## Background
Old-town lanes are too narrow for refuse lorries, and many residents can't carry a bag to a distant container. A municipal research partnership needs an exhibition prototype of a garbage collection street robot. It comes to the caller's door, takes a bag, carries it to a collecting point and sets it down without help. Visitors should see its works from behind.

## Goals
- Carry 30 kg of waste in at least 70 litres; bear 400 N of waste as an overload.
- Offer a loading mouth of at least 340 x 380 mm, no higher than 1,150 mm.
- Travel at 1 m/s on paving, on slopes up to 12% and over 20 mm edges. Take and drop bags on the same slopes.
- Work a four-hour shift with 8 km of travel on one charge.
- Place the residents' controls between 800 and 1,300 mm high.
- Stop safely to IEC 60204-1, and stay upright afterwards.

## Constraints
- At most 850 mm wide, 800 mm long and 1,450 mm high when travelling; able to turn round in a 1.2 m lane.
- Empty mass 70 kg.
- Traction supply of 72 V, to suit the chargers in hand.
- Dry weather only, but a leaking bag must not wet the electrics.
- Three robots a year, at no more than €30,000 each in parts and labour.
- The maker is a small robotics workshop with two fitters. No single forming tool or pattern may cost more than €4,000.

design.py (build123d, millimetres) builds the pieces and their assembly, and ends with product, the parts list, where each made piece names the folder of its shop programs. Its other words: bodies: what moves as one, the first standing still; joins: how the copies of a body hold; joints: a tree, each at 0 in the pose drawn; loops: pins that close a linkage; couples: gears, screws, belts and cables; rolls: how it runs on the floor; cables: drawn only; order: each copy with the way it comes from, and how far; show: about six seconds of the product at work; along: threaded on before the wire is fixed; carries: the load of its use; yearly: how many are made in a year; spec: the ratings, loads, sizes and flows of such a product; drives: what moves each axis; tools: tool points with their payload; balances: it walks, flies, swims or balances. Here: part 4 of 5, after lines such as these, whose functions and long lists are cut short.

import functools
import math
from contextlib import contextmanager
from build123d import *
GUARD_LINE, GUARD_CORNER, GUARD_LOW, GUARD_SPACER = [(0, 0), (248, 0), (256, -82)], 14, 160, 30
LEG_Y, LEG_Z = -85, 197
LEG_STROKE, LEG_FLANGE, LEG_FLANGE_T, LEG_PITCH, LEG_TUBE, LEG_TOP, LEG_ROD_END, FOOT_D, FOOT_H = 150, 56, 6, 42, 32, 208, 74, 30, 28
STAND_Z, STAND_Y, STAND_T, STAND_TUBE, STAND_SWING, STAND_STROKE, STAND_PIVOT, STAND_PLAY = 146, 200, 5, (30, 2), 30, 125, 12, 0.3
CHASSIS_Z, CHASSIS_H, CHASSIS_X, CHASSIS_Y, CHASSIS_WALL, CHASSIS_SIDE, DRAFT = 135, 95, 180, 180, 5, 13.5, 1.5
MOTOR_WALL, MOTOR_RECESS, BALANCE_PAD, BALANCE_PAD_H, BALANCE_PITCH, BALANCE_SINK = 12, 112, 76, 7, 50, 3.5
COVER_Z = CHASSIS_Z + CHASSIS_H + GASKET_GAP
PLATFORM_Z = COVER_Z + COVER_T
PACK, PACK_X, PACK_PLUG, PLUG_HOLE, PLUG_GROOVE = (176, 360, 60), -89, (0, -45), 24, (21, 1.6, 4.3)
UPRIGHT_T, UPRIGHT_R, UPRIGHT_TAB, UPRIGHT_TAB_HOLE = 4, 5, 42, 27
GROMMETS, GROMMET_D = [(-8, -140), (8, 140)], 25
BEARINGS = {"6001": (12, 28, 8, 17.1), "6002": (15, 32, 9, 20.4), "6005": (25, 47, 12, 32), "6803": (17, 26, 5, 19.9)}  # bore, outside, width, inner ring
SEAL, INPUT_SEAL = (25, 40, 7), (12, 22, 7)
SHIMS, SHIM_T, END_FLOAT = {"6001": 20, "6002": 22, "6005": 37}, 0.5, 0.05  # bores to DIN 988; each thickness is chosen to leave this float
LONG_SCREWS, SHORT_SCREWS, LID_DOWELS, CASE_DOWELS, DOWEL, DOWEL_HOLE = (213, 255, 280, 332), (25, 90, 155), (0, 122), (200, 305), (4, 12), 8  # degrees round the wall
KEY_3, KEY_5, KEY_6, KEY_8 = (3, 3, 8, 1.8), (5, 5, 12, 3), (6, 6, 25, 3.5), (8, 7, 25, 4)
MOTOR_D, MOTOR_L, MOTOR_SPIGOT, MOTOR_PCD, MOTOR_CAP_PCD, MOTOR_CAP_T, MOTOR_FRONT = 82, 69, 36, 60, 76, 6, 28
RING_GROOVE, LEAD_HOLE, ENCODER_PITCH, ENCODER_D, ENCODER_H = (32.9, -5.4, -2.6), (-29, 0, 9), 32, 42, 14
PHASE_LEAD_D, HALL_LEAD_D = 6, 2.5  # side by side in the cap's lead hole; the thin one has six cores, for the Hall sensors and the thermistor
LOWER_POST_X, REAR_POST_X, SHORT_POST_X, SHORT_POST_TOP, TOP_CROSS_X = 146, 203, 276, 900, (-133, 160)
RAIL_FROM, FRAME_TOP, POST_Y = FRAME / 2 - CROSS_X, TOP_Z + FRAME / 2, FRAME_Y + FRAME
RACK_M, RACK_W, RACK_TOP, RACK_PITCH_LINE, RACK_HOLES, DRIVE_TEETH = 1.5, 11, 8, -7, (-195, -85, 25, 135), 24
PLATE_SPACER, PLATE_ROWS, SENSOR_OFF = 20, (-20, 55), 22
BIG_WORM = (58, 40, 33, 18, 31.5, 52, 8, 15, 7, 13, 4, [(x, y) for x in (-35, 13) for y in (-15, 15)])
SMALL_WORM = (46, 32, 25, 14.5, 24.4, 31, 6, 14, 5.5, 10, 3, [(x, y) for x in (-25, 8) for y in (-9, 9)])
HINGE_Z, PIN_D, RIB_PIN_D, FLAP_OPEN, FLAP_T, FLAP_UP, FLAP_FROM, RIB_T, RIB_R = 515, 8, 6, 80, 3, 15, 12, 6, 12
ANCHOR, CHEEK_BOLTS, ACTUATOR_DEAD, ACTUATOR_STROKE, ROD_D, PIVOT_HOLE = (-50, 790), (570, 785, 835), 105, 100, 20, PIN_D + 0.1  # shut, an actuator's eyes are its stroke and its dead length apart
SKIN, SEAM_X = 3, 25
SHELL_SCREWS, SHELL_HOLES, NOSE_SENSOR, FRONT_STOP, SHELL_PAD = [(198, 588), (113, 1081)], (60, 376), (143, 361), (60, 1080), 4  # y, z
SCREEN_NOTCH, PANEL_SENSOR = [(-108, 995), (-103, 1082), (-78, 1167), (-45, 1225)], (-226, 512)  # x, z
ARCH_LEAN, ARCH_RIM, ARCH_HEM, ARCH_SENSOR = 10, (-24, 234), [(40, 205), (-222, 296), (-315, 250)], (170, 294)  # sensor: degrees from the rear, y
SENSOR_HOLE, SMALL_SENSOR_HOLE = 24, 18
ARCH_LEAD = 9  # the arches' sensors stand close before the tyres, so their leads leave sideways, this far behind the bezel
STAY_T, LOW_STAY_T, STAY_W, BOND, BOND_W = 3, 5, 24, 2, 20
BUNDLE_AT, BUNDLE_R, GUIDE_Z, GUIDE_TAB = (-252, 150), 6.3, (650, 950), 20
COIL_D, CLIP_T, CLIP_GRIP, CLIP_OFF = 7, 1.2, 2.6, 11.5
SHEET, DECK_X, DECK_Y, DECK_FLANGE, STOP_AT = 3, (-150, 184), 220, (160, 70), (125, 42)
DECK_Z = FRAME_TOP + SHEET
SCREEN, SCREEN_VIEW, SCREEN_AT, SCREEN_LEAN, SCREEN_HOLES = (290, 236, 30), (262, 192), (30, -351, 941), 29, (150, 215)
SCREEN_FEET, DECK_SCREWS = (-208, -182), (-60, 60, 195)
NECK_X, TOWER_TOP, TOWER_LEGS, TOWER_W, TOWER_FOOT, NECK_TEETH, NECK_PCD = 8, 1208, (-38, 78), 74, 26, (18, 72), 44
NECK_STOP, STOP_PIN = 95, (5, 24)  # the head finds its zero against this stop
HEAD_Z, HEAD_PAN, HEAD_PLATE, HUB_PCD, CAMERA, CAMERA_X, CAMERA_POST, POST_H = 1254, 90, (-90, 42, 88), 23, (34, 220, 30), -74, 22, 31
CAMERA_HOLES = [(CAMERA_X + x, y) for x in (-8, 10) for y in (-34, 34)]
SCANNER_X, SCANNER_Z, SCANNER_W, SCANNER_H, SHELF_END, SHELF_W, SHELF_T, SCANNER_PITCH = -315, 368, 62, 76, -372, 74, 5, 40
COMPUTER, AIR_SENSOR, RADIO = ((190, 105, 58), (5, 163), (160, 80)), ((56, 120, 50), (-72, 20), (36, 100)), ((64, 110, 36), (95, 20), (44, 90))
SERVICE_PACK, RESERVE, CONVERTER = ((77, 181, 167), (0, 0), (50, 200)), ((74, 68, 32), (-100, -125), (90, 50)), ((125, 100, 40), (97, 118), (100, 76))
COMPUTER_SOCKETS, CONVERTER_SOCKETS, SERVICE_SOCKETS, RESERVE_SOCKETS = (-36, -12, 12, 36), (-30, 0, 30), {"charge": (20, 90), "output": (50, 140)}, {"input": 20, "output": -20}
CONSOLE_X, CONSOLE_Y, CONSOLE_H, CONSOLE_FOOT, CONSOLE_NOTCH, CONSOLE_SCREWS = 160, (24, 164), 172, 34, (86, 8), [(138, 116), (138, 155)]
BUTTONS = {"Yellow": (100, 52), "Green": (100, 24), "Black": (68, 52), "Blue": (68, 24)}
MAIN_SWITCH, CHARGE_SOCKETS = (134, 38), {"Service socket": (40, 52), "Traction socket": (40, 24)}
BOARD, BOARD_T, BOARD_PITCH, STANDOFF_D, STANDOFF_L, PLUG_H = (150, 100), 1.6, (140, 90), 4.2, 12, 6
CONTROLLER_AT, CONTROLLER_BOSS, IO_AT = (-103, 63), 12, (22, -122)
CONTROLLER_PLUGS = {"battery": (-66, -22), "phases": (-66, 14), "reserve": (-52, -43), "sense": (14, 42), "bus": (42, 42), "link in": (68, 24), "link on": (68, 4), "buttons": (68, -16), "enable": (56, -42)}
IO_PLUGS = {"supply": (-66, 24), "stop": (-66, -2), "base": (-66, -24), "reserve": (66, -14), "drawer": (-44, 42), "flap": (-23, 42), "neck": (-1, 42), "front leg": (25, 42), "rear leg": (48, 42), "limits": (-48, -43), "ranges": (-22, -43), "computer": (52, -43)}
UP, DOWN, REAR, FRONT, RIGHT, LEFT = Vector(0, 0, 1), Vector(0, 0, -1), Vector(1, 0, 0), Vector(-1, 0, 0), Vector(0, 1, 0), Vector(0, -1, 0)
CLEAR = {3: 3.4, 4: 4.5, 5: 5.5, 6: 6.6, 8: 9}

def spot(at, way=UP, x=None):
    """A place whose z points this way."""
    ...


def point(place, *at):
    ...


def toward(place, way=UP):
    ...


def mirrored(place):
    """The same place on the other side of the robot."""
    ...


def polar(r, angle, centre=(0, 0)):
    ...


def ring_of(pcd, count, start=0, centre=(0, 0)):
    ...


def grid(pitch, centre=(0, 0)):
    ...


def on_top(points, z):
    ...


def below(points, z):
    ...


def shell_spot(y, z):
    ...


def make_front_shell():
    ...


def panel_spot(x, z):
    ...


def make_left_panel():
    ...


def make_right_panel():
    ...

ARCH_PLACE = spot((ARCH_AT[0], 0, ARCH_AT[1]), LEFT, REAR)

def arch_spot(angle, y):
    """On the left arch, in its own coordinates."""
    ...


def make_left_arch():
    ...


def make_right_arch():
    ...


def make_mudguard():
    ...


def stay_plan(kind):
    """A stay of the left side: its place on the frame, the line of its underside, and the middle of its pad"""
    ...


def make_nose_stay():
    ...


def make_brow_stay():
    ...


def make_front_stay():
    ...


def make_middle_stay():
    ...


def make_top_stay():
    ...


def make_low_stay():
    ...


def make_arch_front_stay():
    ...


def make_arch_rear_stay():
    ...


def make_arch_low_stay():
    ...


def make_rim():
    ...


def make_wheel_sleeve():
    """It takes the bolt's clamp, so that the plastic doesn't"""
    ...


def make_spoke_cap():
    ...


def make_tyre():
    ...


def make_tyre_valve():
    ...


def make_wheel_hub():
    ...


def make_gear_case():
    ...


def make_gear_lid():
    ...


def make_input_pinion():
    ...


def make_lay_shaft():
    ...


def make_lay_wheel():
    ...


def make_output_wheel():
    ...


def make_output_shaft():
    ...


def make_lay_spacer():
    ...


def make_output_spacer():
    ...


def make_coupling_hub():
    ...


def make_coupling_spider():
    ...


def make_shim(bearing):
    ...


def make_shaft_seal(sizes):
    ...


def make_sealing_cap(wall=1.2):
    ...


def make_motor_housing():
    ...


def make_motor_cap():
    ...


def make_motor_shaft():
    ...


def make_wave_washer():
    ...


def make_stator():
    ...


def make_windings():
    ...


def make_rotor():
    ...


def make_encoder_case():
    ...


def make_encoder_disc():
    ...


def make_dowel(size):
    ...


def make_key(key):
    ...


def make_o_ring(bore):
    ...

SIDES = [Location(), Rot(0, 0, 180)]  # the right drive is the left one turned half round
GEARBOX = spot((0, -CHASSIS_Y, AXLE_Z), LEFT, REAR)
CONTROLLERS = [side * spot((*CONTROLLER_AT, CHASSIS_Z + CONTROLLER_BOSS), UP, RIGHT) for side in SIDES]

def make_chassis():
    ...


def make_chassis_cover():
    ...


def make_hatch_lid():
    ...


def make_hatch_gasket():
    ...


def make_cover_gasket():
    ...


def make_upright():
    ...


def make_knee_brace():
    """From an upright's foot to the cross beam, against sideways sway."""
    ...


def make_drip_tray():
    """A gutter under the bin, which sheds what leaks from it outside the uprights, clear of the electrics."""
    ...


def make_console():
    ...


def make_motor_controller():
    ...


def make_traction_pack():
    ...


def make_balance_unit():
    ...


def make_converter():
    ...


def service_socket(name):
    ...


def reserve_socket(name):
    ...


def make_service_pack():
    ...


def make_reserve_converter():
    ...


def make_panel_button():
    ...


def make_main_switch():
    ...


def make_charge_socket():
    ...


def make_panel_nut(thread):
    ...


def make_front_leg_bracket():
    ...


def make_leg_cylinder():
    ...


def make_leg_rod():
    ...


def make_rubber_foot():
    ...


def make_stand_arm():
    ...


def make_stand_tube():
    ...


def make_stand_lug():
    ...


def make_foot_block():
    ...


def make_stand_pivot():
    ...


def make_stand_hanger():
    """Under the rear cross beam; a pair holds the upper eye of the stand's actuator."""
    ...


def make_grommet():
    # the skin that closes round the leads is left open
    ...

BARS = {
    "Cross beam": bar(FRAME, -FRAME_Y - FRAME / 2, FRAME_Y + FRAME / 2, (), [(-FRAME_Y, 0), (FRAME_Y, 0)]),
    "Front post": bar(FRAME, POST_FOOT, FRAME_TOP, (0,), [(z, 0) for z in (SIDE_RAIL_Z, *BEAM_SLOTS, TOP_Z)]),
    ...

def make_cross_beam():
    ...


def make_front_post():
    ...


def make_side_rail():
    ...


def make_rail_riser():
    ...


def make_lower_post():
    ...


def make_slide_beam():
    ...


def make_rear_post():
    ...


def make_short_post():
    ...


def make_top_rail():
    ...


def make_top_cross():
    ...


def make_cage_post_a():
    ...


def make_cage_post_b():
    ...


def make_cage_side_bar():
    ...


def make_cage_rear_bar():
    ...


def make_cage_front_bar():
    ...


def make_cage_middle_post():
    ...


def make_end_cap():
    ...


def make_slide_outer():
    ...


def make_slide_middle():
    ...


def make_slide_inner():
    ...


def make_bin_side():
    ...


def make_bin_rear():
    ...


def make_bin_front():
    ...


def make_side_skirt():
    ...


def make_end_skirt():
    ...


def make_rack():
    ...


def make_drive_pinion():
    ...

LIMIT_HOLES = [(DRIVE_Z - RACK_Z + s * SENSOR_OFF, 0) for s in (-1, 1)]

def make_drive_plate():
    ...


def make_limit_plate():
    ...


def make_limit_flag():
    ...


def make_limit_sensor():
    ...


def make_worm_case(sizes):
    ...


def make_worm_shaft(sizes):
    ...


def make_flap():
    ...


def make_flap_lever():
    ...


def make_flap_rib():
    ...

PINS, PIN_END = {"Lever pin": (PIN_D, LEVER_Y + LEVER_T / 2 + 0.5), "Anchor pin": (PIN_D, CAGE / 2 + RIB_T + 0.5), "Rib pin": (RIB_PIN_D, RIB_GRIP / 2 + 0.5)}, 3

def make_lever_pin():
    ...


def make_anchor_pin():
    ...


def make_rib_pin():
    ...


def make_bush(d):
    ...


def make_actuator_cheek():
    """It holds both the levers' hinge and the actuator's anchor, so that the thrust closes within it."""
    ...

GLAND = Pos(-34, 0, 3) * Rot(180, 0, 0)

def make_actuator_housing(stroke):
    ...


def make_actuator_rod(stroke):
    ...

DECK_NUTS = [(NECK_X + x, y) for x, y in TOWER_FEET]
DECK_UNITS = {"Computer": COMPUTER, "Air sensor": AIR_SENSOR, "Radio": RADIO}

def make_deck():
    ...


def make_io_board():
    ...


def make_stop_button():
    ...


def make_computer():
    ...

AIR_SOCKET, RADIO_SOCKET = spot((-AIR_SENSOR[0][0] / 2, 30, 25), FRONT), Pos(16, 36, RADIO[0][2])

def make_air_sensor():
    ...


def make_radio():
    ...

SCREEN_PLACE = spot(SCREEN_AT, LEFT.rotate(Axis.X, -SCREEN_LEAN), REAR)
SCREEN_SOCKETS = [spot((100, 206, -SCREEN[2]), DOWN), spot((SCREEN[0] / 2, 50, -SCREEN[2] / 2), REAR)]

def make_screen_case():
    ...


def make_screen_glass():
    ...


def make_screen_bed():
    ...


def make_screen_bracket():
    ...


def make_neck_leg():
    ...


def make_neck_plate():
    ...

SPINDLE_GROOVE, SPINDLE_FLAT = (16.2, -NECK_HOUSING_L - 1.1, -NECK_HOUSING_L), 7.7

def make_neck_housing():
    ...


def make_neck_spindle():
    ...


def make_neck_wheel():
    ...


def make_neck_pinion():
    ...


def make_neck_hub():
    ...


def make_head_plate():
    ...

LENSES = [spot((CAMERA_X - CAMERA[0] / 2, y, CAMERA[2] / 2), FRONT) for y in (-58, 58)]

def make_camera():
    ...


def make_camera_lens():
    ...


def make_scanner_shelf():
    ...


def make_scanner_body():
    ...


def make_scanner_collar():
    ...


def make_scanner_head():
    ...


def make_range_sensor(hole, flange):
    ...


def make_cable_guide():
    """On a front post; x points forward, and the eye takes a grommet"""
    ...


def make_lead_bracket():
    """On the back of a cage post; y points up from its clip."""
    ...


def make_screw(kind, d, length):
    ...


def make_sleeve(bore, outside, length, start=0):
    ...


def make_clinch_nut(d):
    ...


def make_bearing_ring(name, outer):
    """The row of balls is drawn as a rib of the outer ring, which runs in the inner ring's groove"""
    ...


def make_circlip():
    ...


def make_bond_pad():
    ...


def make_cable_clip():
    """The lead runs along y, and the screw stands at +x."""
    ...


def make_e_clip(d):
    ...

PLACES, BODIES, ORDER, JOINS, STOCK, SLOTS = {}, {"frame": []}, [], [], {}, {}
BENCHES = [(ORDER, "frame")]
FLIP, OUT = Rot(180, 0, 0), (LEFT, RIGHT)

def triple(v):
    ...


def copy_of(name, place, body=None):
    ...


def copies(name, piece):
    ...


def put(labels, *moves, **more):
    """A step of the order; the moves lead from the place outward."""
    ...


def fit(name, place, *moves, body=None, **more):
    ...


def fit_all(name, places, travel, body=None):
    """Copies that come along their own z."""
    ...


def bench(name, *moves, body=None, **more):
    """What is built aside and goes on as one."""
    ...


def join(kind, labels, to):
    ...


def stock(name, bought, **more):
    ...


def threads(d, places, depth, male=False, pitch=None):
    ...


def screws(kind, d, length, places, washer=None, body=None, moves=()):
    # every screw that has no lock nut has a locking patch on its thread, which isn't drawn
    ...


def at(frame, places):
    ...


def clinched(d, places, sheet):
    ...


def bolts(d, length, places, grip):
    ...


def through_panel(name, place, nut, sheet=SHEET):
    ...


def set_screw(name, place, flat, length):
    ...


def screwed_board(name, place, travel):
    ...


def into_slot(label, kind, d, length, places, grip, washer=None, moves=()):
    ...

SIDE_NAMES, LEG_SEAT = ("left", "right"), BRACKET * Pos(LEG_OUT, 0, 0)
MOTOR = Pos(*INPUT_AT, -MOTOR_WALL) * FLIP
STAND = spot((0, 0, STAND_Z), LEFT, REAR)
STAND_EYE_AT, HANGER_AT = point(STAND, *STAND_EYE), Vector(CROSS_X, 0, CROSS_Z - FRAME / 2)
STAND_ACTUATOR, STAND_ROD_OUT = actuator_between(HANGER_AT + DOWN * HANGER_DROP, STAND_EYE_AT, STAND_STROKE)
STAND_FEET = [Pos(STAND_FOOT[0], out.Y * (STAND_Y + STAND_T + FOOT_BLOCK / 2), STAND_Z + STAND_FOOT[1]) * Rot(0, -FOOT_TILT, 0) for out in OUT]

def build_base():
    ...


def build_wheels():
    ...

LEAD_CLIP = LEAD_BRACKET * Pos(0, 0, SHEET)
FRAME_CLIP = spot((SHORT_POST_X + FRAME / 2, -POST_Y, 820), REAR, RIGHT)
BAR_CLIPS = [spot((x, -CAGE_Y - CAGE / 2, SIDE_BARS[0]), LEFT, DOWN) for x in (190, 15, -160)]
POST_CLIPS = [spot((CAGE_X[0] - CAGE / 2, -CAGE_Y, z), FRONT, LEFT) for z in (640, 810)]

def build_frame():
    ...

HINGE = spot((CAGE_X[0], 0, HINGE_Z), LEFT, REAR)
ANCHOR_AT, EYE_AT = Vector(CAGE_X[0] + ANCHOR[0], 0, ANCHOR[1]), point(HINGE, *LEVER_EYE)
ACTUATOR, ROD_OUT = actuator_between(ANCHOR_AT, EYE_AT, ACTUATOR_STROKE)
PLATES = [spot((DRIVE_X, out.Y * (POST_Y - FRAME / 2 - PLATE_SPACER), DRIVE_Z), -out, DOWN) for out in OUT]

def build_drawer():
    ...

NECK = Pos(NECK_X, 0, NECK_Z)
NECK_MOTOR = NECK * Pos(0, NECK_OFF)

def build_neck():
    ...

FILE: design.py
def build_deck():
    deck = Pos(0, 0, FRAME_TOP)
    with bench("deck", UP * 40):
        plate = fit("Deck", deck)
        clinched(5, at(deck, below(DECK_NUTS, 0)), plate)
        join("press", fit_all(stock("Standoff", f"STANDOFF M3x{STANDOFF_L}"), at(deck, on_top(grid(BOARD_PITCH, IO_AT), 0)), -20), plate)
        screwed_board("IO board", deck * Pos(*IO_AT, STANDOFF_L), 30)
        for s in (-1, 1):
            through_panel("Stop button", deck * spot((DECK_X[1], s * STOP_AT[0], STOP_AT[1]), REAR, RIGHT), "Switch nut")
        for name, (_, centre, pitch) in DECK_UNITS.items():
            fit(name, Pos(*centre, DECK_Z), UP * 100)
            screws("Button screw", 4, 8, at(deck, below(grid(pitch, centre), 0)))
        fit_all("Neck leg", [Pos(NECK_X, y, DECK_Z) * side for y, side in zip(TOWER_LEGS, SIDES)], 120)
        screws("Screw", 5, 10, on_top(DECK_NUTS, DECK_Z + SHEET))
        with bench("neck", UP * 60):
            build_neck()
        bolts(5, 16, on_top(DECK_NUTS, TOWER_TOP), 2 * SHEET)
    for k, x in enumerate(TOP_CROSS_X, 1):
        into_slot(f"Top cross-{k}", "Button screw", 6, 10, on_top([(x, y) for y in DECK_SCREWS], DECK_Z), SHEET)


# what each stay is screwed to; those of an arch or a panel are bonded to it in a jig, and come off with it
STAYS = {"shell": {"nose": "Front post", "brow": "Top cross"},
         "arch": {"arch front": "Side rail", "arch rear": "Side rail", "arch low": "Upright"},
         "panel": {"low": "Side rail", "front": "Slide beam", "middle": "Slide beam", "top": "Top rail"}}


def both_sides(place):
    return [place, mirrored(place)]


def screw_stay(kind, holder, k):
    place, under = both_sides(stay_plan(kind)[0])[k], SHEET * (kind == "brow")
    if holder == "Upright":
        screws("Button screw", 6, 14, [place * Pos(0, 0, -UPRIGHT_T) * FLIP])
    else:
        moves = (UP * 80, OUT[k] * 55, REAR * 550) if holder in ("Side rail", "Slide beam") else ()  # from the open rear, between frame and panel
        into_slot(f"{holder}-{1 if under else k + 1}", "Button screw", 6, 14 if under else 10, [place * Pos(0, 0, STAY_T)], STAY_T + under, moves=moves)


def build_stays():
    for kind, holder in STAYS["shell"].items():
        left, _, pad = stay_plan(kind)
        for k, place in enumerate(both_sides(left)):
            with bench(f"{SIDE_NAMES[k]} {kind} stay", toward(place) * 2, toward(place) * 2 + toward(place, REAR) * 60):
                strip = fit(f"{kind.capitalize()} stay", place)
                clinched(6, [place * pad * Pos(0, 0, -STAY_T) * FLIP], strip)
                join("glue", fit_all("Shell pad", [place * pad], 10), strip)
            screw_stay(kind, holder, k)


def bond_stay(kind, holder, k, skin):
    left, _, pad = stay_plan(kind)
    place = both_sides(left)[k]
    with bench(f"{SIDE_NAMES[k]} {kind} stay", toward(place * pad) * -20):
        strip = fit(f"{kind.capitalize()} stay", place)
        if holder == "Upright":
            clinched(6, [place * Pos(0, 0, LOW_STAY_T)], strip)
        pads = fit_all("Bond pad", [place * pad], 10)
    for to in (strip, skin):
        join("glue", pads, to)


def build_skin():
    for k, x in enumerate((SCREEN_AT[0] - SCREEN[0] / 2 - SHEET, SCREEN_AT[0] + SCREEN[0] / 2), 1):
        fit("Screen bracket", Pos(x, 0, DECK_Z), UP * 120)
        into_slot(f"Top cross-{k}", "Button screw", 6, 14, on_top([(TOP_CROSS_X[k - 1], y) for y in SCREEN_FEET], DECK_Z + SHEET), 2 * SHEET)
    put([copy_of(name, SCREEN_PLACE) for name in ("Screen case", "Screen bed", "Screen glass")], toward(SCREEN_PLACE) * 80)
    screws("Button screw", 4, 10, [SCREEN_PLACE * spot((s * (SCREEN[0] / 2 + SHEET), y, -SCREEN[2] / 2), REAR * s) for s in (-1, 1) for y in SCREEN_HOLES])
    for k, (out, side) in enumerate(zip(OUT, SIDE_NAMES)):
        for name, place, sensor, moves in (("arch", (ARCH_PLACE, spot(ARCH_PLACE.position, RIGHT, FRONT))[k], ARCH_PLACE * arch_spot(*ARCH_SENSOR), (FRONT * 70, FRONT * 70 + out * 200)), ("panel", Location(), panel_spot(*PANEL_SENSOR), (out * 200,))):
            with bench(f"{side} {name}", *moves):
                skin = fit(f"{side.capitalize()} {name}", place)
                join("glue", fit_all(f"{name.capitalize()} sensor", [both_sides(sensor)[k]], 30), skin)
                for kind, holder in STAYS[name].items():
                    bond_stay(kind, holder, k, skin)
            for kind, holder in STAYS[name].items():
                screw_stay(kind, holder, k)
    with bench("front shell", Vector(-10, 0, 12), Vector(-500, 0, 45)):
        shell = fit("Front shell", Location())
        join("glue", fit_all("Nose sensor", both_sides(shell_spot(-NOSE_SENSOR[0], NOSE_SENSOR[1])), 30), shell)
        through_panel("Stop button", shell_spot(*FRONT_STOP), "Switch nut", SKIN + 0.25)  # the skin curves a little under the nut
    screws("Button screw", 6, 16, [place for y, z in SHELL_SCREWS for place in both_sides(shell_spot(-y, z))], "Large washer M6")


def build_head():
    plate = Pos(NECK_X, 0, HEAD_Z)
    with bench("head", UP * 50, body="head"):
        fit("Neck hub", NECK)
        fit("Head plate", plate, UP * 45)
        screws("Button screw", 3, 8, at(plate, on_top(ring_of(HUB_PCD, 3, 60), SHEET)))
        fit_all("Camera post", at(plate, on_top(CAMERA_HOLES, SHEET)), 10)
        camera = plate * Pos(0, 0, SHEET + CAMERA_POST)
        put([copy_of("Camera", camera), *(copy_of("Camera lens", camera * lens) for lens in LENSES)], UP * 30)
        screws("Button screw", 3, 30, at(plate, below(CAMERA_HOLES, 0)))
    BENCHES.append((ORDER, "head"))
    set_screw("Neck hub", NECK, SPINDLE_FLAT, 8)
    BENCHES.pop()


for build in (build_base, build_frame, build_wheels, build_deck, build_stays, build_drawer, build_skin, build_head):
    build()


# ---------------------------------------------------------------- what each piece is

GREEN, SILVER, BLACK, DARK, BRIGHT = "#0c3f41 paint", "#b0b0b3 paint", "black plastic", "#222225 paint", "aluminium"
PLATE, BAR, STRONG_BAR, EXTRUSION, GEAR_STEEL = "aluminium 5052-H32", "aluminium 6061-T6", "aluminium 7075-T6", "aluminium 6063-T6", "case-hardening steel 16MnCr5"
MADE = [
    ("ASA", GREEN, ["Front shell", "Left arch", "Right arch"]),
    ("ASA", SILVER, ["Left panel", "Right panel"]),
    ("ASA", BLACK, ["Mudguard"]),
    ("PA6", "#1c1c1e plastic", ["Rim"]),
    ("PA12", "#c8ccd6 plastic", ["Spoke cap"]),
    ("PC", "clear", ["Bin side", "Bin rear", "Bin front"]),
    ("foam", "black foam", ["Cover gasket", "Hatch gasket"]),  # closed-cell EPDM
    ("rubber EPDM", "black rubber", ["Side skirt", "End skirt"]),
    ("acetal (POM)", BLACK, ["Rack"]),
    ("aluminium A356", DARK, ["Chassis"]),
    (EXTRUSION, BRIGHT, [name for name in BARS if name != "Slide beam"]),
    (EXTRUSION, DARK, ["Slide beam"]),
    (BAR, BRIGHT, ["Motor housing", "Motor cap", "Neck housing"]),
    (BAR, DARK, ["Gear case", "Gear lid", "Neck hub"]),
    (STRONG_BAR, DARK, ["Wheel hub"]),
    (STRONG_BAR, BRIGHT, ["Neck wheel"]),
    (PLATE, DARK, ["Chassis cover", "Hatch lid", "Upright", "Knee brace", "Stand hanger", "Head plate"]),
    (PLATE, BRIGHT, ["Console", "Deck", "Screen bracket", "Neck leg", "Neck plate", "Scanner shelf", "Drive plate", "Limit plate", "Flap", "Flap lever", "Flap rib", "Actuator cheek", "Cable guide", "Drip tray", *(f"{kind.capitalize()} stay" for kinds in STAYS.values() for kind in kinds)]),
    ("mild steel S235", DARK, ["Front leg bracket", "Stand arm", "Stand tube", "Stand lug", "Foot block", "Lead bracket"]),
    ("galvanised steel DX51D", "zinc steel", ["Limit flag"]),
    (GEAR_STEEL, "steel", ["Input pinion", "Lay shaft", "Lay wheel", "Output wheel"]),
    ("alloy steel 42CrMo4", "steel", ["Output shaft", "Motor shaft"]),
    ("alloy steel 42CrMo4", "nickel", list(PINS)),
    ("steel C45", "steel", ["Lay spacer", "Output spacer", "Drive pinion"]),
    ("stainless steel 303", "stainless steel", ["Neck spindle", "Neck pinion", "Wheel sleeve", "Stand pivot"]),
    ("FR4", "green plastic", ["Motor controller", "IO board"]),
]


def unit(bought, *parts):
    """The parts of a bought unit: name, material, finish, grams, threads."""
    for name, material, finish, grams, *more in parts:
        stock(name, bought, material=material, finish=finish, grams=grams, **({"threads": more[0]} if more else {}))


def feet(pitch):
    return threads(4, below(grid(pitch), 0), 8)


def panel_device(name, bought, finish, grams, thread, nut, material="PA6", span=(0, 12)):
    unit(bought, (name, material, finish, grams, threads(thread, [Pos(0, 0, span[0])], span[1], True, 1)))
    unit(f"panel nut M{thread} x 1", (nut, "brass", "nickel", thread / 4, threads(thread, [Pos(0, 0, 4)], 4, False, 1)))


unit("pneumatic tyre 85/75-14, tubeless", ("Tyre", "rubber", "black rubber", 1700))
unit("snap-in tyre valve, 8.3 mm hole", ("Tyre valve", "rubber", "black rubber", 6))
unit("frameless torque motor 70 x 18, bore 40, 1.25 N m, 4 N m peak, 72 V, 4240 rpm, Hall sensors and thermistor", ("Stator", "steel", "steel", 161), ("Windings", "copper", "copper", 110), ("Rotor", "steel", "nickel", 112))
unit("modular shaft encoder 5 V, 1024 lines, bore 8", ("Encoder case", "PC", BLACK, 14), ("Encoder disc", "aluminium", BRIGHT, 4))
unit("rotary shaft seal 25 x 40 x 7, type AS, nbr", ("Shaft seal", "rubber NBR", "black rubber", 11))
unit("rotary shaft seal 12 x 22 x 7, type AS, nbr", ("Input seal", "rubber NBR", "black rubber", 4))
unit("rubber-coated sealing cap 16 x 4, type VK, nbr", ("Sealing cap", "rubber NBR", "black rubber", 1.5))
unit("hub of a jaw coupling, size 9, bore 10 H7 with keyway", ("Coupling hub", "aluminium", BRIGHT, 8))
unit("spider for size 9 hubs, polyurethane 98 Shore A, 5 N m, backlash-free", ("Coupling spider", "TPU", "red plastic", 2))
for name, bore in SHIMS.items():
    unit(f"shim ring DIN988 {bore} x {BEARINGS[name][1]} x {SHIM_T}", (f"Shim {name}", "spring steel", "steel", round(bore / 15, 1)))
stock("Wave washer", "wave spring washer for bearing 6001, 27.6 x 23 x 0.3, 40 N", material="spring steel", finish="steel", grams=0.4, flexible=True)
unit("lithium battery pack 72 V 5.2 Ah in a sealed case, with protection, fuse, thermistor, and a contactor that its enable input holds in", ("Traction pack", "ABS", BLACK, 4500))
unit("lithium battery pack 24 V 15 Ah in a case, with protection, fuse and thermistor", ("Service pack", "ABS", "dark grey plastic", 3000))
unit("DC converter 24 V to 12 V 10 A, short-circuit proof", ("Converter", "aluminium", "light grey paint", 480, feet(CONVERTER[2])))
unit("isolated DC converter 72 V to 24 V 6.3 A, short-circuit proof", ("Reserve converter", "aluminium", "light grey paint", 300))
unit("inertial balance unit 12 V 3 W, five gyroscopes and two tilt sensors, CAN without a terminator", ("Balance unit", "aluminium", BRIGHT, 260, feet((BALANCE_PITCH, BALANCE_PITCH))))
unit("fanless computer 12 V 35 W with USB and RS-232 ports", ("Computer", "aluminium", DARK, 1100, feet(COMPUTER[2])))
unit("air quality module 5 V 2 W, CO, NO2, ozone and dust", ("Air sensor", "ABS", "light grey plastic", 240, feet(AIR_SENSOR[2])))
unit("radio, beacon and satellite receiver 5 V 3 W", ("Radio", "ABS", "dark grey plastic", 210, feet(RADIO[2])))
unit("open-frame touch screen 12.1 inch 12 V 12 W", ("Screen case", "steel", "zinc steel", 1500, threads(4, [spot((s * SCREEN[0] / 2, y, -SCREEN[2] / 2), REAR * s) for s in (-1, 1) for y in SCREEN_HOLES], 9)), ("Screen bed", "foam", "black foam", 1), ("Screen glass", "glass", "#3c5078 plastic", 250))
unit("laser scanner 12 V 8 W, 30 m, 270 degrees", ("Scanner body", "ABS", BLACK, 240, feet((SCANNER_PITCH, SCANNER_PITCH))), ("Scanner collar", "ABS", "#e06a1c plastic", 20), ("Scanner head", "PC", BLACK, 110))
unit("stereo camera 5 V 2 W, USB", ("Camera", "ABS", "#e0cdbb plastic", 230, threads(3, below(CAMERA_HOLES, 0), 8)), ("Camera lens", "glass", BLACK, 2))
unit("ultrasonic range sensor 5 V, 24 mm body, 48 mm bezel", ("Panel sensor", "ABS", BLACK, 18))
unit("ultrasonic range sensor 5 V, 24 mm body, 36 mm bezel, lead at the side", ("Arch sensor", "ABS", BLACK, 15))
unit("elastic polyurethane adhesive, as a cured bead 20 x 20 x 2", ("Bond pad", "rubber", "black rubber", 1))
unit("ultrasonic range sensor 5 V, 18 mm body", ("Nose sensor", "ABS", BLACK, 10))
unit("ball-bearing drawer slide 45 x 450, full extension, 50 kg a pair", *((f"Slide {part}", "zinc steel", "zinc steel", grams) for part, grams in (("outer", 241), ("middle", 228), ("inner", 183))))
unit("worm gear motor 24 V 1.5 A, 30 rpm, 1.8 N m, 8 mm shaft with a flat", ("Drawer motor", "zinc", "zinc steel", 390, threads(4, on_top(BIG_WORM[11], 0), 8)), ("Drawer motor shaft", "steel", "steel", 18))
unit("worm gear motor 24 V 0.4 A, 30 rpm, 0.5 N m, 6 mm shaft with a flat, with encoder", ("Neck motor", "zinc", "zinc steel", 160, threads(3, on_top(SMALL_WORM[11], 0), 6)), ("Neck motor shaft", "steel", "steel", 8))
unit("electric linear actuator 24 V 2.7 A, 2000 N, 11 mm/s, stroke 100, 8 mm eyes, self-locking, potentiometer, two adjustable end switches", ("Actuator housing", "aluminium", DARK, 723), ("Actuator rod", "stainless steel", "stainless steel", 277))
unit("guided electric linear actuator 24 V 3 A, 1000 N, 50 N m across, 40 mm/s, stroke 150, ball screw with load brake, potentiometer, end switches", ("Leg cylinder", "aluminium", DARK, 640), ("Leg rod", "stainless steel", "stainless steel", 230, threads(8, below([(0, 0)], 0), 20)))
unit("electric linear actuator 24 V 3 A, 1500 N, 30 mm/s, stroke 125, 8 mm eyes, ball screw with load brake, potentiometer, end switches", ("Stand actuator", "aluminium", DARK, 780), ("Stand actuator rod", "stainless steel", "stainless steel", 310))
unit("domed rubber buffer 30 x 28, stud M8 x 15", ("Rubber foot", "rubber", "black rubber", 45, threads(8, [Pos(0, 0, 15)], 15, True)))
unit("rubber membrane grommet for a 25 hole in 4 mm plate", ("Grommet", "rubber", "black rubber", 3))
unit("nylon spacer 8.2 x 14 x 7", ("Eye spacer", "PA6", "white plastic", 0.8))
unit("rubber washer 6.6 x 18 x 4", ("Shell pad", "rubber", "black rubber", 1))
unit("end cap for profile 30 x 30", ("End cap", "PA6", BLACK, 3))
unit("flanged plain bush 8 x 10 x 7.5, flange 15, plastic", ("Lever bush", "PA6-GF30", "dark grey plastic", 0.5))
unit("flanged plain bush 6 x 8 x 6, flange 12, plastic", ("Rib bush", "PA6-GF30", "dark grey plastic", 0.3))
unit("flanged plain bush 12 x 14 x 6, flange 20, plastic", ("Stand bush", "PA6-GF30", "dark grey plastic", 0.6))
unit("aluminium round spacer M5 x 30, plain, outside 12", ("Guard spacer", "aluminium", BRIGHT, 7))
unit("aluminium round spacer M6 x 20, plain, outside 12", ("Plate spacer", "aluminium", BRIGHT, 4.4))
unit("round spacer M3 x 22, plain, outside 5", ("Camera post", "stainless steel", "stainless steel", 2))
unit("shaft circlip DIN 471 17 x 1, groove 16.2 x 1.1", ("Circlip", "spring steel", "blackened spring steel", 0.8))
unit("large or penny washer ISO7093 M6, 18 x 1.6, zinc steel", ("Large washer M6", "mild steel", "zinc steel", 2.8))
unit("heavy washer DIN6340 M10, 28 x 4, hardened", ("Thick washer M10", "steel C45", "blackened steel", 16))
unit("large or penny washer ISO7093 M8, 24 x 2, blackened steel", ("Large washer M8", "mild steel", "blackened steel", 6.2))
unit("small washer ISO7092 M5, 9 x 1, stainless steel", ("Small washer M5", "stainless steel", "stainless steel", 0.3))
stock("Cable clip", "nylon P-clip 7 mm, 10 wide, M4, black", material="PA6", finish=BLACK, grams=0.7, flexible=True)
stock("Washer M4", "ISO7089 M4")
stock("Washer M6", "ISO7089 M6")
for colour in BUTTONS:
    panel_device(f"{colour} button", "panel push button 19 mm, 1 NO, 24 V", f"{colour.lower()} plastic", 16, 19, "Button nut")
panel_device("Stop button", "short emergency stop button for a 22.3 hole, 40 mm mushroom, 2 NC, 24 V 3 A", "red plastic", 55, 22, "Switch nut")
panel_device("Main switch", "rotary main switch for a 22.3 hole, 2 poles, 24 V 16 A", BLACK, 50, 22, "Switch nut")
panel_device("Service socket", "capped charge socket for a 16.2 hole, 2 shrouded contacts, 30 V 7 A", "nickel", 14, 16, "Socket nut", "zinc")
panel_device("Traction socket", "capped charge socket for a 16.2 hole, 3 shrouded contacts, 125 V 5 A", "nickel", 14, 16, "Socket nut", "zinc")
panel_device("Limit sensor", "inductive proximity sensor M12, 24 V, 4 mm, PNP", "nickel", 25, 12, "Sensor nut", "brass", (14, 34))


def cable(d, finish, *stretches, radius=0):
    """Each stretch is a body and the corners on it, which are rounded."""
    rows = [(body, Vector(*p)) for body, *points in stretches for p in points]
    ways = [(b - a).normalized() for (_, a), (_, b) in zip(rows, rows[1:])]
    runs = [(b - a).length for (_, a), (_, b) in zip(rows, rows[1:])]
    needs = [0, *(max(4 * d, radius) * math.tan(math.radians(a.get_angle(b)) / 2) + 2 for a, b in zip(ways, ways[1:])), 0]
    room = [min(1, 0.98 * run / (a + b)) for run, a, b in zip(runs, needs, needs[1:])]
    through = [[rows[0][0], triple(rows[0][1]), triple(ways[0])]]
    for k, (body, p) in enumerate(rows[1:-1], 1):
        back = needs[k] * min(room[k - 1:k + 1])
        through += [[body, triple(p - ways[k - 1] * back), triple(ways[k - 1])], [body, triple(p + ways[k] * back), triple(ways[k])]]
    return {"d": d, "finish": finish, "through": [*through, [rows[-1][0], triple(rows[-1][1]), triple(ways[-1])]]}


def lead(d, *points, finish="black rubber", radius=0):
    return cable(d, finish, ("frame", *points), radius=radius)


def out_of(place, clear):
    return [place.position, point(place, 0, 0, clear)]


def into(place, clear):
    return out_of(place, clear)[::-1]


def controller_plug(k, name):
    return CONTROLLERS[k] * Pos(*CONTROLLER_PLUGS[name], BOARD_T + PLUG_H)


def io_plug(name, z):
    plug = Pos(*IO_AT, FRAME_TOP + STANDOFF_L) * Pos(*IO_PLUGS[name], BOARD_T + PLUG_H)
    return into(plug, z - plug.position.Z)


def computer_socket(end, row, clear=22):
    size, (x, y), _ = COMPUTER
    return into(spot((x + end * (size[0] / 2 + 6), y + COMPUTER_SOCKETS[row], DECK_Z + 20), REAR * end), clear)


def converter_socket(row):
    """Its plug comes through the console."""
    return behind_console((CONVERTER[1][0] + CONVERTER_SOCKETS[row], CONVERTER[1][1]), 6, 66)


def reserve_plug(name, clear):
    return out_of(Pos(*RESERVE[1], PLATFORM_Z) * reserve_socket(name) * Pos(0, 0, 8), clear)


def behind_console(place, deep, clear):
    return out_of(spot((CONSOLE_X - deep, place[0], PLATFORM_Z + place[1]), FRONT), clear)


def pack_plug(k):
    return SIDES[k] * Pos(PACK_X, 0, CHASSIS_Z) * Pos(*PACK_PLUG, 16)


def in_bundle(centre, k):
    """Lead 0 lies in the middle, and seven lie round it."""
    return polar(BUNDLE_R * (k > 0), 360 * k / 7, centre)


def up_the_nose(side, k, low, high):
    """Through both guides of one side."""
    return [(*in_bundle((BUNDLE_AT[0], side * BUNDLE_AT[1]), k), z) for z in (low, high)]


def through_grommet(grommet, k=0, high=24):
    return [(*in_bundle(GROMMETS[grommet], k), z) for z in (COVER_Z - 30, PLATFORM_Z + high)]


def in_clip(place):
    return point(place, -CLIP_OFF, 0, COIL_D / 2 + CLIP_T)


def base_cables():
    for k, side in enumerate(SIDES):
        motor = side * GEARBOX * MOTOR
        outlet = motor * Pos(*LEAD_HOLE[:2], MOTOR_L - 5)
        yield lead(5, *out_of(pack_plug(k), 36), *into(controller_plug(k, "battery"), 32), finish="red rubber")
        yield lead(2, *out_of(pack_plug(k), 48), *into(controller_plug(k, "enable"), 44), finish="yellow rubber")
        yield lead(PHASE_LEAD_D, *out_of(outlet * Pos(0, HALL_LEAD_D / 2), 60), *into(controller_plug(k, "phases"), 29))
        yield lead(HALL_LEAD_D, *out_of(outlet * Pos(0, -PHASE_LEAD_D / 2), 28), *into(controller_plug(k, "sense"), 38), finish="grey rubber")
        yield lead(4, *out_of(motor * Pos(18, 0, MOTOR_L + MOTOR_CAP_T + 11), 24), *into(controller_plug(k, "sense"), 52), finish="grey rubber")
        yield lead(4, *out_of(side * spot((0, 38, CHASSIS_Z + BALANCE_PAD_H + 30), RIGHT), 50), *into(controller_plug(k, "bus"), 30), finish="grey rubber")
        yield lead(3, *behind_console(CHARGE_SOCKETS["Traction socket"], 16, 28), *through_grommet(1, 1 + k)[::-1], *[(10, 66, COVER_Z - 26)] * k, *into(pack_plug(k), 54), finish="orange rubber")
        yield lead(3, *out_of(controller_plug(k, "reserve"), 50), *through_grommet(0, 1 + k, 68), *reserve_plug("input", 28)[::-1], finish="orange rubber")
    for k, place in zip((5, 6, 7, 0), BUTTONS.values()):
        yield lead(2, *behind_console(place, 28, 16), *through_grommet(1, k)[::-1], *into(controller_plug(0, "buttons"), 46), finish="grey rubber")
    yield lead(5, *out_of(controller_plug(1, "link on"), 58), *into(controller_plug(0, "link in"), 58), finish="yellow rubber")


def body_cables():
    pack = {name: Pos(*SERVICE_PACK[1], PLATFORM_Z) * service_socket(name) * Pos(0, 0, 8) for name in SERVICE_SOCKETS}
    scanner = [spot((SCANNER_X + SCANNER_W / 2 + 6, y, SCANNER_Z + 24), REAR) for y in (-12, 12)]
    screen = [SCREEN_PLACE * socket * Pos(0, 0, 6) for socket in SCREEN_SOCKETS]
    yield lead(5, *out_of(controller_plug(1, "link in"), 46), *through_grommet(0, 0, 95), *up_the_nose(-1, 1, 330, 1096), *io_plug("base", 1096), finish="grey rubber")
    yield lead(4, *behind_console(CHARGE_SOCKETS["Service socket"], 16, 44), *into(pack["charge"], 54), finish="red rubber")
    yield lead(5, *out_of(pack["output"], 54), *behind_console(MAIN_SWITCH, 36, 26)[::-1], finish="red rubber")
    yield lead(6, *behind_console(MAIN_SWITCH, 36, 54), (70, 110, 420), (-150, -130, 420), *up_the_nose(-1, 0, 420, 1104), *io_plug("supply", 1104), finish="red rubber")
    yield lead(5, *reserve_plug("output", 80), *up_the_nose(-1, 7, 355, 1112), *io_plug("reserve", 1112), finish="red rubber")
    yield lead(5, *behind_console(MAIN_SWITCH, 36, 36), *converter_socket(2)[::-1], finish="red rubber")
    yield lead(5, *converter_socket(1), (-150, 150, 390), *up_the_nose(1, 0, 400, 1065), *computer_socket(-1, 1), finish="red rubber")
    yield lead(4, *converter_socket(0), (60, 110, 353), (-70, 110, 353), (-190, -40, 375), (-246, -44, 392), *into(scanner[0], 32), finish="red rubber")
    yield lead(4, *out_of(scanner[1], 32), *up_the_nose(1, 4, 392, 1065), *computer_socket(-1, 2))
    yield lead(4, *out_of(screen[1], 40), (285, -297, 960), (345, -297, 915), (335, -297, 850), (262, -297, 800), (150, -297, 762), (-150, -282, 762), (BUNDLE_AT[0], -262, 762), *up_the_nose(-1, 5, 720, 372), (-150, -150, 372), (88, -120, 372), *converter_socket(0)[::-1], finish="red rubber", radius=60)
    yield lead(4, *out_of(screen[0], 24), (132, -60, 1110), (134, 140, 1110), *computer_socket(1, 2, 28))
    yield lead(4, *io_plug("computer", 1116)[::-1], (-125, -40, 1116), (-125, 127, 1116), (-125, 170, 1100), *computer_socket(-1, 3, 29), finish="grey rubber")
    yield lead(3, *out_of(Pos(*AIR_SENSOR[1], DECK_Z) * AIR_SOCKET * Pos(0, 0, 6), 50), *computer_socket(-1, 0, 60), finish="grey rubber")
    yield lead(3, *out_of(Pos(*RADIO[1], DECK_Z) * RADIO_SOCKET * Pos(0, 0, 6), 50), (124, 100, 1110), *computer_socket(1, 0, 18), finish="grey rubber")
    camera = spot((NECK_X + CAMERA_X + CAMERA[0] / 2 + 6, 0, HEAD_Z + SHEET + CAMERA_POST + CAMERA[2] / 2), REAR)
    yield cable(3, "black rubber", ("head", *out_of(camera, 14), (NECK_X - 14, 0, 1300), (NECK_X, 0, 1300), (NECK_X, 0, 1160)), ("frame", (NECK_X, 10, 1095), (50, 30, 1085), (56, 92, 1125), (128, 120, 1120), *computer_socket(1, 1, 22)))
    yield lead(4, *out_of(NECK_MOTOR * spot((SMALL_WORM[3] - SMALL_WORM[0] - SMALL_WORM[5] - 8, 0, -SMALL_WORM[2] / 2), FRONT), 22), (-70, -70, 1130), *io_plug("neck", 1124))
    yield lead(5, *out_of(PLATES[1] * spot((BIG_WORM[3] - BIG_WORM[0] - BIG_WORM[5] - 8, 0, -BIG_WORM[2] / 2), FRONT), 133), (140, 200, 1058), (136, -56, 1058), (100, -70, 1108), *io_plug("drawer", 1108))
    for s in (-1, 1):
        yield lead(4, *out_of(spot((DECK_X[1] - 36, s * STOP_AT[0], FRAME_TOP + STOP_AT[1]), FRONT), 18), *[(132, -80, 1090)] * (s > 0), (90, -124, 1092), *io_plug("stop", 1092), finish="yellow rubber")
    yield lead(4, *out_of(shell_spot(*FRONT_STOP) * Pos(0, 0, -36) * FLIP, 18), *io_plug("stop", 1084), finish="yellow rubber")
    for k, place in enumerate(at(PLATES[0], below(LIMIT_HOLES, SHEET - 32))):
        yield lead(4, *out_of(place, 26 - 8 * k), (246, -280, 1020), (232, -268, 1075 + 16 * k), (196, -215, 1112 + 8 * k), (190, -165, 1124), (120, -164, 1124), *io_plug("limits", 1100), radius=30)
    yield lead(5, *out_of(LEG_SEAT * Pos(0, 0, LEG_TOP), 40), *up_the_nose(-1, 2, 445, 1100), *io_plug("front leg", 1100))
    yield cable(5, "black rubber", ("stand actuator", *out_of(STAND_ACTUATOR * GLAND, 24)), ("frame", (60, 40, 428), (-150, 145, 420), *up_the_nose(1, 6, 420, 1030), (BUNDLE_AT[0], -70, 1030), (BUNDLE_AT[0] + 20, -70, 1116), *io_plug("rear leg", 1116)))
    for k, place in enumerate((panel_spot(*PANEL_SENSOR), ARCH_PLACE * arch_spot(*ARCH_SENSOR), shell_spot(-NOSE_SENSOR[0], NOSE_SENSOR[1]))):
        for s, sensor in zip((-1, 1), both_sides(place)):
            back = out_of(sensor * spot((SENSOR_HOLE / 2, 0, -ARCH_LEAD), REAR), 20) if k == 1 else out_of(sensor * FLIP * Pos(0, 0, 14), 14)
            run = up_the_nose(s, ((6, 4, 3), (1, 2, 3))[s > 0][k], (530, 322, 385)[k], 1000)
            yield lead(3, *back, *run, *[(BUNDLE_AT[0], -130, 1030)] * (s > 0), (BUNDLE_AT[0] + 5, -156, 1084), *io_plug("ranges", 1088), finish="grey rubber")
    gland, held, end, low, high = ACTUATOR * GLAND, *(in_clip(place) for place in (FRAME_CLIP, LEAD_CLIP, BAR_CLIPS[0], POST_CLIPS[0]))
    yield cable(COIL_D, "#a8703c rubber", ("frame", *io_plug("flap", 1132)[::-1], (215, -140, 1132), (246, -236, 1060), held + UP * 100, held + DOWN * 90),
                ("drawer", end + UP * 70, end + DOWN * 42, (222, low.Y, end.Z - 42), (226, low.Y, low.Z), (-236, low.Y, low.Z), (-236, high.Y + 20, low.Z), (high.X, high.Y, low.Z + 50), (high.X, high.Y, 870)), ("actuator", *into(gland, 60)))


# Supply rails
# 72 V, 20 A: each traction pack, fused, feeds its own motor controller; that feeds the motor's three phases, its Hall sensors, thermistor and encoder (5 V)
#     and the balance unit (12 V, CAN). It measures each phase's current, and trips at 32 A. The console's four buttons end on the front controller.
#     Each motor has three leads: the phases go to the terminal block; the stator's Hall sensors and thermistor, and the encoder, share the 8-pin sense plug.
#     The IO board's link (CAN, HALT, LIVE) goes to the rear controller and on to the front one, which ends the bus. LIVE holds in each pack's contactor.
# 24 V, 15 A: the service pack, fused, feeds the IO board through one pole of the main switch, and the converter through the other.
#     Five bridges on that board drive the drawer motor, the flap actuator (by the coiled lead), the neck motor and both legs; the three actuators' leads
#     bring back their potentiometers. The board also reads both limit sensors (24 V), the six range sensors (5 V) and both 24 V rails, and talks RS-232 to the computer.
# 24 V reserve, 6.3 A: either controller, through a fuse and a diode, feeds the reserve converter; that keeps the legs and the IO board's logic alive without the service pack.
# 12 V, 10 A: the converter feeds computer, screen and scanner. The computer's ports give 5 V to camera, air sensor and radio.
# Charging: two sockets on the console, keyed differently, lead to the charge inputs of the packs; the chargers stay outside.
# Stop, category 1 of IEC 60204-1, since a balancing robot falls if it is cut at once: any of the three buttons, which are in series, the main switch, a blown fuse or a flat service pack drops the stop relay.
#     That cuts drawer, flap and neck, raises HALT, and sends both legs down with no processor's help. When the current of both shows the ground (2.5 s on the level),
#     and after 4.5 s at the latest, the second relay drops LIVE: legs, gate drivers and both packs are cut together.
CABLES = [*base_cables(), *body_cables()]


def joint(name, kind, on, place, axis=UP, **more):
    return {"name": name, "type": kind, "on": on, "moves": name, "at": triple(place.position), "axis": triple(toward(place, axis)), **more}


def geared(follows, drive, ratio, *between):
    return {"follows": follows, "drive": drive, "ratio": ratio, "between": list(between)}

# where the feet meet level ground
FOOT_BALL, LEG_DOWN = point(STAND_FEET[0], 0, 0, FOOT_D / 2 - FOOT_H) - STAND.position, LEG_Z - LEG_ROD_END - FOOT_H
STAND_DOWN = math.floor(10 * math.degrees(math.asin((STAND_Z - FOOT_D / 2) / math.hypot(FOOT_BALL.X, FOOT_BALL.Z)) + math.atan2(FOOT_BALL.Z, FOOT_BALL.X))) / 10
STAND_ARM = (STAND.position - STAND_EYE_AT).cross(toward(STAND_ACTUATOR)).length  # mm, with the stand up
FLAP_ARM = (HINGE.position - ANCHOR_AT).cross(toward(ACTUATOR)).length  # mm, with the flap shut
PINION_TRAVEL = math.pi * RACK_M * DRIVE_TEETH / 360  # mm a degree
MOTOR_TORQUE, MOTOR_PEAK, MOTOR_RPM, GEAR_LOSS = 1.25, 4, 4240, 0.95
ACTUATOR_FORCE, ACTUATOR_SPEED, STAND_FORCE, STAND_SPEED, PAYLOAD, STRUCTURE_LOAD = 2000, 11, 1500, 30, 30, 400

if __name__ == "__main__":
    assembly = Compound(children=[
        *copies("Chassis", make_chassis()),  # Chassis
        *copies("Motor housing", make_motor_housing()),  # Motor housing
        *copies("Motor shaft", make_motor_shaft()),  # Motor shaft
        *copies("Motor cap", make_motor_cap()),  # Motor cap
        *copies("Cover gasket", make_cover_gasket()),  # Cover gasket
        *copies("Chassis cover", make_chassis_cover()),  # Chassis cover
        *copies("Motor controller", make_motor_controller()),  # Motor controller
        *copies("Gear case", make_gear_case()),  # Gear case
        *copies("Output shaft", make_output_shaft()),  # Output shaft
        *copies("Output wheel", make_output_wheel()),  # Output wheel
        *copies("Output spacer", make_output_spacer()),  # Output spacer
        *copies("Lay shaft", make_lay_shaft()),  # Lay shaft
        *copies("Lay wheel", make_lay_wheel()),  # Lay wheel
        *copies("Lay spacer", make_lay_spacer()),  # Lay spacer
        *copies("Input pinion", make_input_pinion()),  # Input pinion
        *copies("Gear lid", make_gear_lid()),  # Gear lid
        *copies("Front leg bracket", make_front_leg_bracket()),  # Front leg bracket
        *copies("Stand tube", make_stand_tube()),  # Stand tube
        *copies("Stand lug", make_stand_lug()),  # Stand lug
        *copies("Stand arm", make_stand_arm()),  # Stand arm
        *copies("Foot block", make_foot_block()),  # Foot block
        *copies("Stand pivot", make_stand_pivot()),  # Stand pivot
        *copies("Stand hanger", make_stand_hanger()),  # Stand hanger
        *copies("Hatch gasket", make_hatch_gasket()),  # Hatch gasket
        *copies("Hatch lid", make_hatch_lid()),  # Hatch lid
        *copies("Knee brace", make_knee_brace()),  # Knee brace
        *copies("Drip tray", make_drip_tray()),  # Drip tray
        *copies("Console", make_console()),  # Console
        *copies("Upright", make_upright()),  # Upright
        *copies("Cross beam", make_cross_beam()),  # Cross beam
        *copies("Front post", make_front_post()),  # Front post
        *copies("Side rail", make_side_rail()),  # Side rail
        *copies("Rail riser", make_rail_riser()),  # Rail riser
        *copies("Lower post", make_lower_post()),  # Lower post
        *copies("Slide beam", make_slide_beam()),  # Slide beam
        *copies("Top rail", make_top_rail()),  # Top rail
        *copies("Rear post", make_rear_post()),  # Rear post
        *copies("Short post", make_short_post()),  # Short post
        *copies("Top cross", make_top_cross()),  # Top cross
        *copies("Scanner shelf", make_scanner_shelf()),  # Scanner shelf
        *copies("Cable guide", make_cable_guide()),  # Cable guide
        *copies("Mudguard", make_mudguard()),  # Mudguard
        *copies("Wheel hub", make_wheel_hub()),  # Wheel hub
        *copies("Rim", make_rim()),  # Rim
        *copies("Wheel sleeve", make_wheel_sleeve()),  # Wheel sleeve
        *copies("Spoke cap", make_spoke_cap()),  # Spoke cap
        *copies("Deck", make_deck()),  # Deck
        *copies("IO board", make_io_board()),  # IO board
        *copies("Neck leg", make_neck_leg()),  # Neck leg
        *copies("Neck plate", make_neck_plate()),  # Neck plate
        *copies("Neck housing", make_neck_housing()),  # Neck housing
        *copies("Neck pinion", make_neck_pinion()),  # Neck pinion
        *copies("Neck spindle", make_neck_spindle()),  # Neck spindle
        *copies("Neck wheel", make_neck_wheel()),  # Neck wheel
        *copies("Nose stay", make_nose_stay()),  # Nose stay
        *copies("Brow stay", make_brow_stay()),  # Brow stay
        *copies("Front stay", make_front_stay()),  # Front stay
        *copies("Middle stay", make_middle_stay()),  # Middle stay
        *copies("Top stay", make_top_stay()),  # Top stay
        *copies("Low stay", make_low_stay()),  # Low stay
        *copies("Arch front stay", make_arch_front_stay()),  # Arch front stay
        *copies("Arch rear stay", make_arch_rear_stay()),  # Arch rear stay
        *copies("Arch low stay", make_arch_low_stay()),  # Arch low stay
        *copies("Limit plate", make_limit_plate()),  # Limit plate
        *copies("Drive plate", make_drive_plate()),  # Drive plate
        *copies("Drive pinion", make_drive_pinion()),  # Drive pinion
        *copies("Cage post A", make_cage_post_a()),  # Cage post A
        *copies("Cage side bar", make_cage_side_bar()),  # Cage side bar
        *copies("Cage post B", make_cage_post_b()),  # Cage post B
        *copies("Cage rear bar", make_cage_rear_bar()),  # Cage rear bar
        *copies("Cage front bar", make_cage_front_bar()),  # Cage front bar
        *copies("Cage middle post", make_cage_middle_post()),  # Cage middle post
        *copies("Lead bracket", make_lead_bracket()),  # Lead bracket
        *copies("Bin side", make_bin_side()),  # Bin side
        *copies("Bin rear", make_bin_rear()),  # Bin rear
        *copies("Bin front", make_bin_front()),  # Bin front
        *copies("Side skirt", make_side_skirt()),  # Side skirt
        *copies("End skirt", make_end_skirt()),  # End skirt
        *copies("Actuator cheek", make_actuator_cheek()),  # Actuator cheek
        *copies("Flap", make_flap()),  # Flap
        *copies("Flap lever", make_flap_lever()),  # Flap lever
        *copies("Flap rib", make_flap_rib()),  # Flap rib
        *copies("Lever pin", make_lever_pin()),  # Lever pin
        *copies("Rib pin", make_rib_pin()),  # Rib pin
        *copies("Anchor pin", make_anchor_pin()),  # Anchor pin
        *copies("Limit flag", make_limit_flag()),  # Limit flag
        *copies("Rack", make_rack()),  # Rack
        *copies("Screen bracket", make_screen_bracket()),  # Screen bracket
        *copies("Left arch", make_left_arch()),  # Left arch
        *copies("Left panel", make_left_panel()),  # Left panel
        *copies("Right arch", make_right_arch()),  # Right arch
        *copies("Right panel", make_right_panel()),  # Right panel
        *copies("Front shell", make_front_shell()),  # Front shell
        *copies("Neck hub", make_neck_hub()),  # Neck hub
        *copies("Head plate", make_head_plate()),  # Head plate
        *copies("Stator", make_stator()),  # Stator
        *copies("Windings", make_windings()),  # Windings
        *copies("Rotor", make_rotor()),  # Rotor
        *copies("Encoder disc", make_encoder_disc()),  # Encoder disc
        *copies("Encoder case", make_encoder_case()),  # Encoder case
        *copies("Motor ring", make_o_ring(MOTOR_SPIGOT - 4)),  # Motor ring
        *copies("Balance unit", make_balance_unit()),  # Balance unit
        *copies("Grommet", make_grommet()),  # Grommet
        *copies("Standoff", make_sleeve(3, STANDOFF_D, STANDOFF_L)),  # Standoff
        *copies("Dowel", make_dowel(DOWEL)),  # Dowel
        *copies("Shaft seal", make_shaft_seal(SEAL)),  # Shaft seal
        *copies("Input seal", make_shaft_seal(INPUT_SEAL)),  # Input seal
        *copies("Sealing cap", make_sealing_cap()),  # Sealing cap
        *copies("Coupling hub", make_coupling_hub()),  # Coupling hub
        *copies("Coupling spider", make_coupling_spider()),  # Coupling spider
        *copies("Wave washer", make_wave_washer()),  # Wave washer
        *copies("Shim 6001", make_shim("6001")),  # Shim 6001
        *copies("Shim 6002", make_shim("6002")),  # Shim 6002
        *copies("Shim 6005", make_shim("6005")),  # Shim 6005
        *copies("Traction pack", make_traction_pack()),  # Traction pack
        *copies("Plug ring", make_o_ring(PLUG_GROOVE[0])),  # Plug ring
        *copies("Leg cylinder", make_leg_cylinder()),  # Leg cylinder
        *copies("Leg rod", make_leg_rod()),  # Leg rod
        *copies("Rubber foot", make_rubber_foot()),  # Rubber foot
        *copies("Stand bush", make_bush(STAND_PIVOT)),  # Stand bush
        *copies("Stand actuator", make_actuator_housing(STAND_STROKE)),  # Stand actuator
        *copies("Stand actuator rod", make_actuator_rod(STAND_STROKE)),  # Stand actuator rod
        *copies("Reserve converter", make_reserve_converter()),  # Reserve converter
        *copies("Service pack", make_service_pack()),  # Service pack
        *copies("Yellow button", make_panel_button()),  # Yellow button
        *copies("Button nut", make_panel_nut(19)),  # Button nut
        *copies("Green button", make_panel_button()),  # Green button
        *copies("Black button", make_panel_button()),  # Black button
        *copies("Blue button", make_panel_button()),  # Blue button
        *copies("Service socket", make_charge_socket()),  # Service socket
        *copies("Socket nut", make_panel_nut(16)),  # Socket nut
        *copies("Traction socket", make_charge_socket()),  # Traction socket
        *copies("Main switch", make_main_switch()),  # Main switch
        *copies("Switch nut", make_panel_nut(22)),  # Switch nut
        *copies("Converter", make_converter()),  # Converter
        *copies("End cap", make_end_cap()),  # End cap
        *copies("Scanner body", make_scanner_body()),  # Scanner body
        *copies("Scanner collar", make_scanner_collar()),  # Scanner collar
        *copies("Scanner head", make_scanner_head()),  # Scanner head
        *copies("Cable clip", make_cable_clip()),  # Cable clip
        *copies("Guard spacer", make_sleeve(5.3, 12, GUARD_SPACER)),  # Guard spacer
        *copies("Tyre valve", make_tyre_valve()),  # Tyre valve
        *copies("Tyre", make_tyre()),  # Tyre
        *copies("Stop button", make_stop_button()),  # Stop button
        *copies("Computer", make_computer()),  # Computer
        *copies("Air sensor", make_air_sensor()),  # Air sensor
        *copies("Radio", make_radio()),  # Radio
        *copies("Stop pin", make_dowel(STOP_PIN)),  # Stop pin
        *copies("Neck motor", make_worm_case(SMALL_WORM)),  # Neck motor
        *copies("Neck motor shaft", make_worm_shaft(SMALL_WORM)),  # Neck motor shaft
        *copies("Circlip", make_circlip()),  # Circlip
        *copies("Shell pad", make_sleeve(CLEAR[6], 18, SHELL_PAD)),  # Shell pad
        *copies("Bond pad", make_bond_pad()),  # Bond pad
        *copies("Slide outer", make_slide_outer()),  # Slide outer
        *copies("Slide middle", make_slide_middle()),  # Slide middle
        *copies("Limit sensor", make_limit_sensor()),  # Limit sensor
        *copies("Sensor nut", make_panel_nut(12)),  # Sensor nut
        *copies("Plate spacer", make_sleeve(6.3, 12, PLATE_SPACER)),  # Plate spacer
        *copies("Drawer motor", make_worm_case(BIG_WORM)),  # Drawer motor
        *copies("Drawer motor shaft", make_worm_shaft(BIG_WORM)),  # Drawer motor shaft
        *copies("Lever bush", make_bush(PIN_D)),  # Lever bush
        *copies("Rib bush", make_bush(RIB_PIN_D)),  # Rib bush
        *copies("E-clip 7", make_e_clip(PIN_D)),  # E-clip 7
        *copies("E-clip 5", make_e_clip(RIB_PIN_D)),  # E-clip 5
        *copies("Actuator housing", make_actuator_housing(ACTUATOR_STROKE)),  # Actuator housing
        *copies("Actuator rod", make_actuator_rod(ACTUATOR_STROKE)),  # Actuator rod
        *copies("Eye spacer", make_sleeve(8.2, 14, 7)),  # Eye spacer
        *copies("Slide inner", make_slide_inner()),  # Slide inner
        *copies("Screen case", make_screen_case()),  # Screen case
        *copies("Screen bed", make_screen_bed()),  # Screen bed
        *copies("Screen glass", make_screen_glass()),  # Screen glass
        *copies("Arch sensor", make_range_sensor(SENSOR_HOLE, 36)),  # Arch sensor
        *copies("Panel sensor", make_range_sensor(SENSOR_HOLE, 48)),  # Panel sensor
        *copies("Nose sensor", make_range_sensor(SMALL_SENSOR_HOLE, 28)),  # Nose sensor
        *copies("Camera post", make_sleeve(3.2, 5, CAMERA_POST)),  # Camera post
        *copies("Camera", make_camera()),  # Camera
        *copies("Camera lens", make_camera_lens()),  # Camera lens
        *copies("Bearing 6001 inner", make_bearing_ring("6001", False)),  # Bearing 6001 inner
        *copies("Bearing 6001 outer", make_bearing_ring("6001", True)),  # Bearing 6001 outer
        *copies("Bearing 6002 inner", make_bearing_ring("6002", False)),  # Bearing 6002 inner
        *copies("Bearing 6002 outer", make_bearing_ring("6002", True)),  # Bearing 6002 outer
        *copies("Bearing 6005 inner", make_bearing_ring("6005", False)),  # Bearing 6005 inner
        *copies("Bearing 6005 outer", make_bearing_ring("6005", True)),  # Bearing 6005 outer
        *copies("Bearing 6803 inner", make_bearing_ring("6803", False)),  # Bearing 6803 inner
        *copies("Bearing 6803 outer", make_bearing_ring("6803", True)),  # Bearing 6803 outer
        *copies("Button screw M3x8", make_screw("ISO7380", 3, 8)),  # Button screw M3x8
        *copies("Button screw M3x30", make_screw("ISO7380", 3, 30)),  # Button screw M3x30
        *copies("Button screw M4x6", make_screw("ISO7380", 4, 6)),  # Button screw M4x6
        *copies("Button screw M4x8", make_screw("ISO7380", 4, 8)),  # Button screw M4x8
        *copies("Button screw M4x10", make_screw("ISO7380", 4, 10)),  # Button screw M4x10
        *copies("Button screw M4x16", make_screw("ISO7380", 4, 16)),  # Button screw M4x16
        *copies("Button screw M5x40", make_screw("ISO7380", 5, 40)),  # Button screw M5x40
        *copies("Button screw M6x10", make_screw("ISO7380", 6, 10)),  # Button screw M6x10
        *copies("Button screw M6x12", make_screw("ISO7380", 6, 12)),  # Button screw M6x12
        *copies("Button screw M6x14", make_screw("ISO7380", 6, 14)),  # Button screw M6x14
        *copies("Button screw M6x16", make_screw("ISO7380", 6, 16)),  # Button screw M6x16
        *copies("Button screw M6x30", make_screw("ISO7380", 6, 30)),  # Button screw M6x30
        *copies("Clinch nut M5", make_clinch_nut(5)),  # Clinch nut M5
        *copies("Clinch nut M6", make_clinch_nut(6)),  # Clinch nut M6
        *copies("Key 3x3x8", make_key(KEY_3)),  # Key 3x3x8
        *copies("Key 5x5x12", make_key(KEY_5)),  # Key 5x5x12
        *copies("Key 6x6x25", make_key(KEY_6)),  # Key 6x6x25
        *copies("Key 8x7x25", make_key(KEY_8)),  # Key 8x7x25
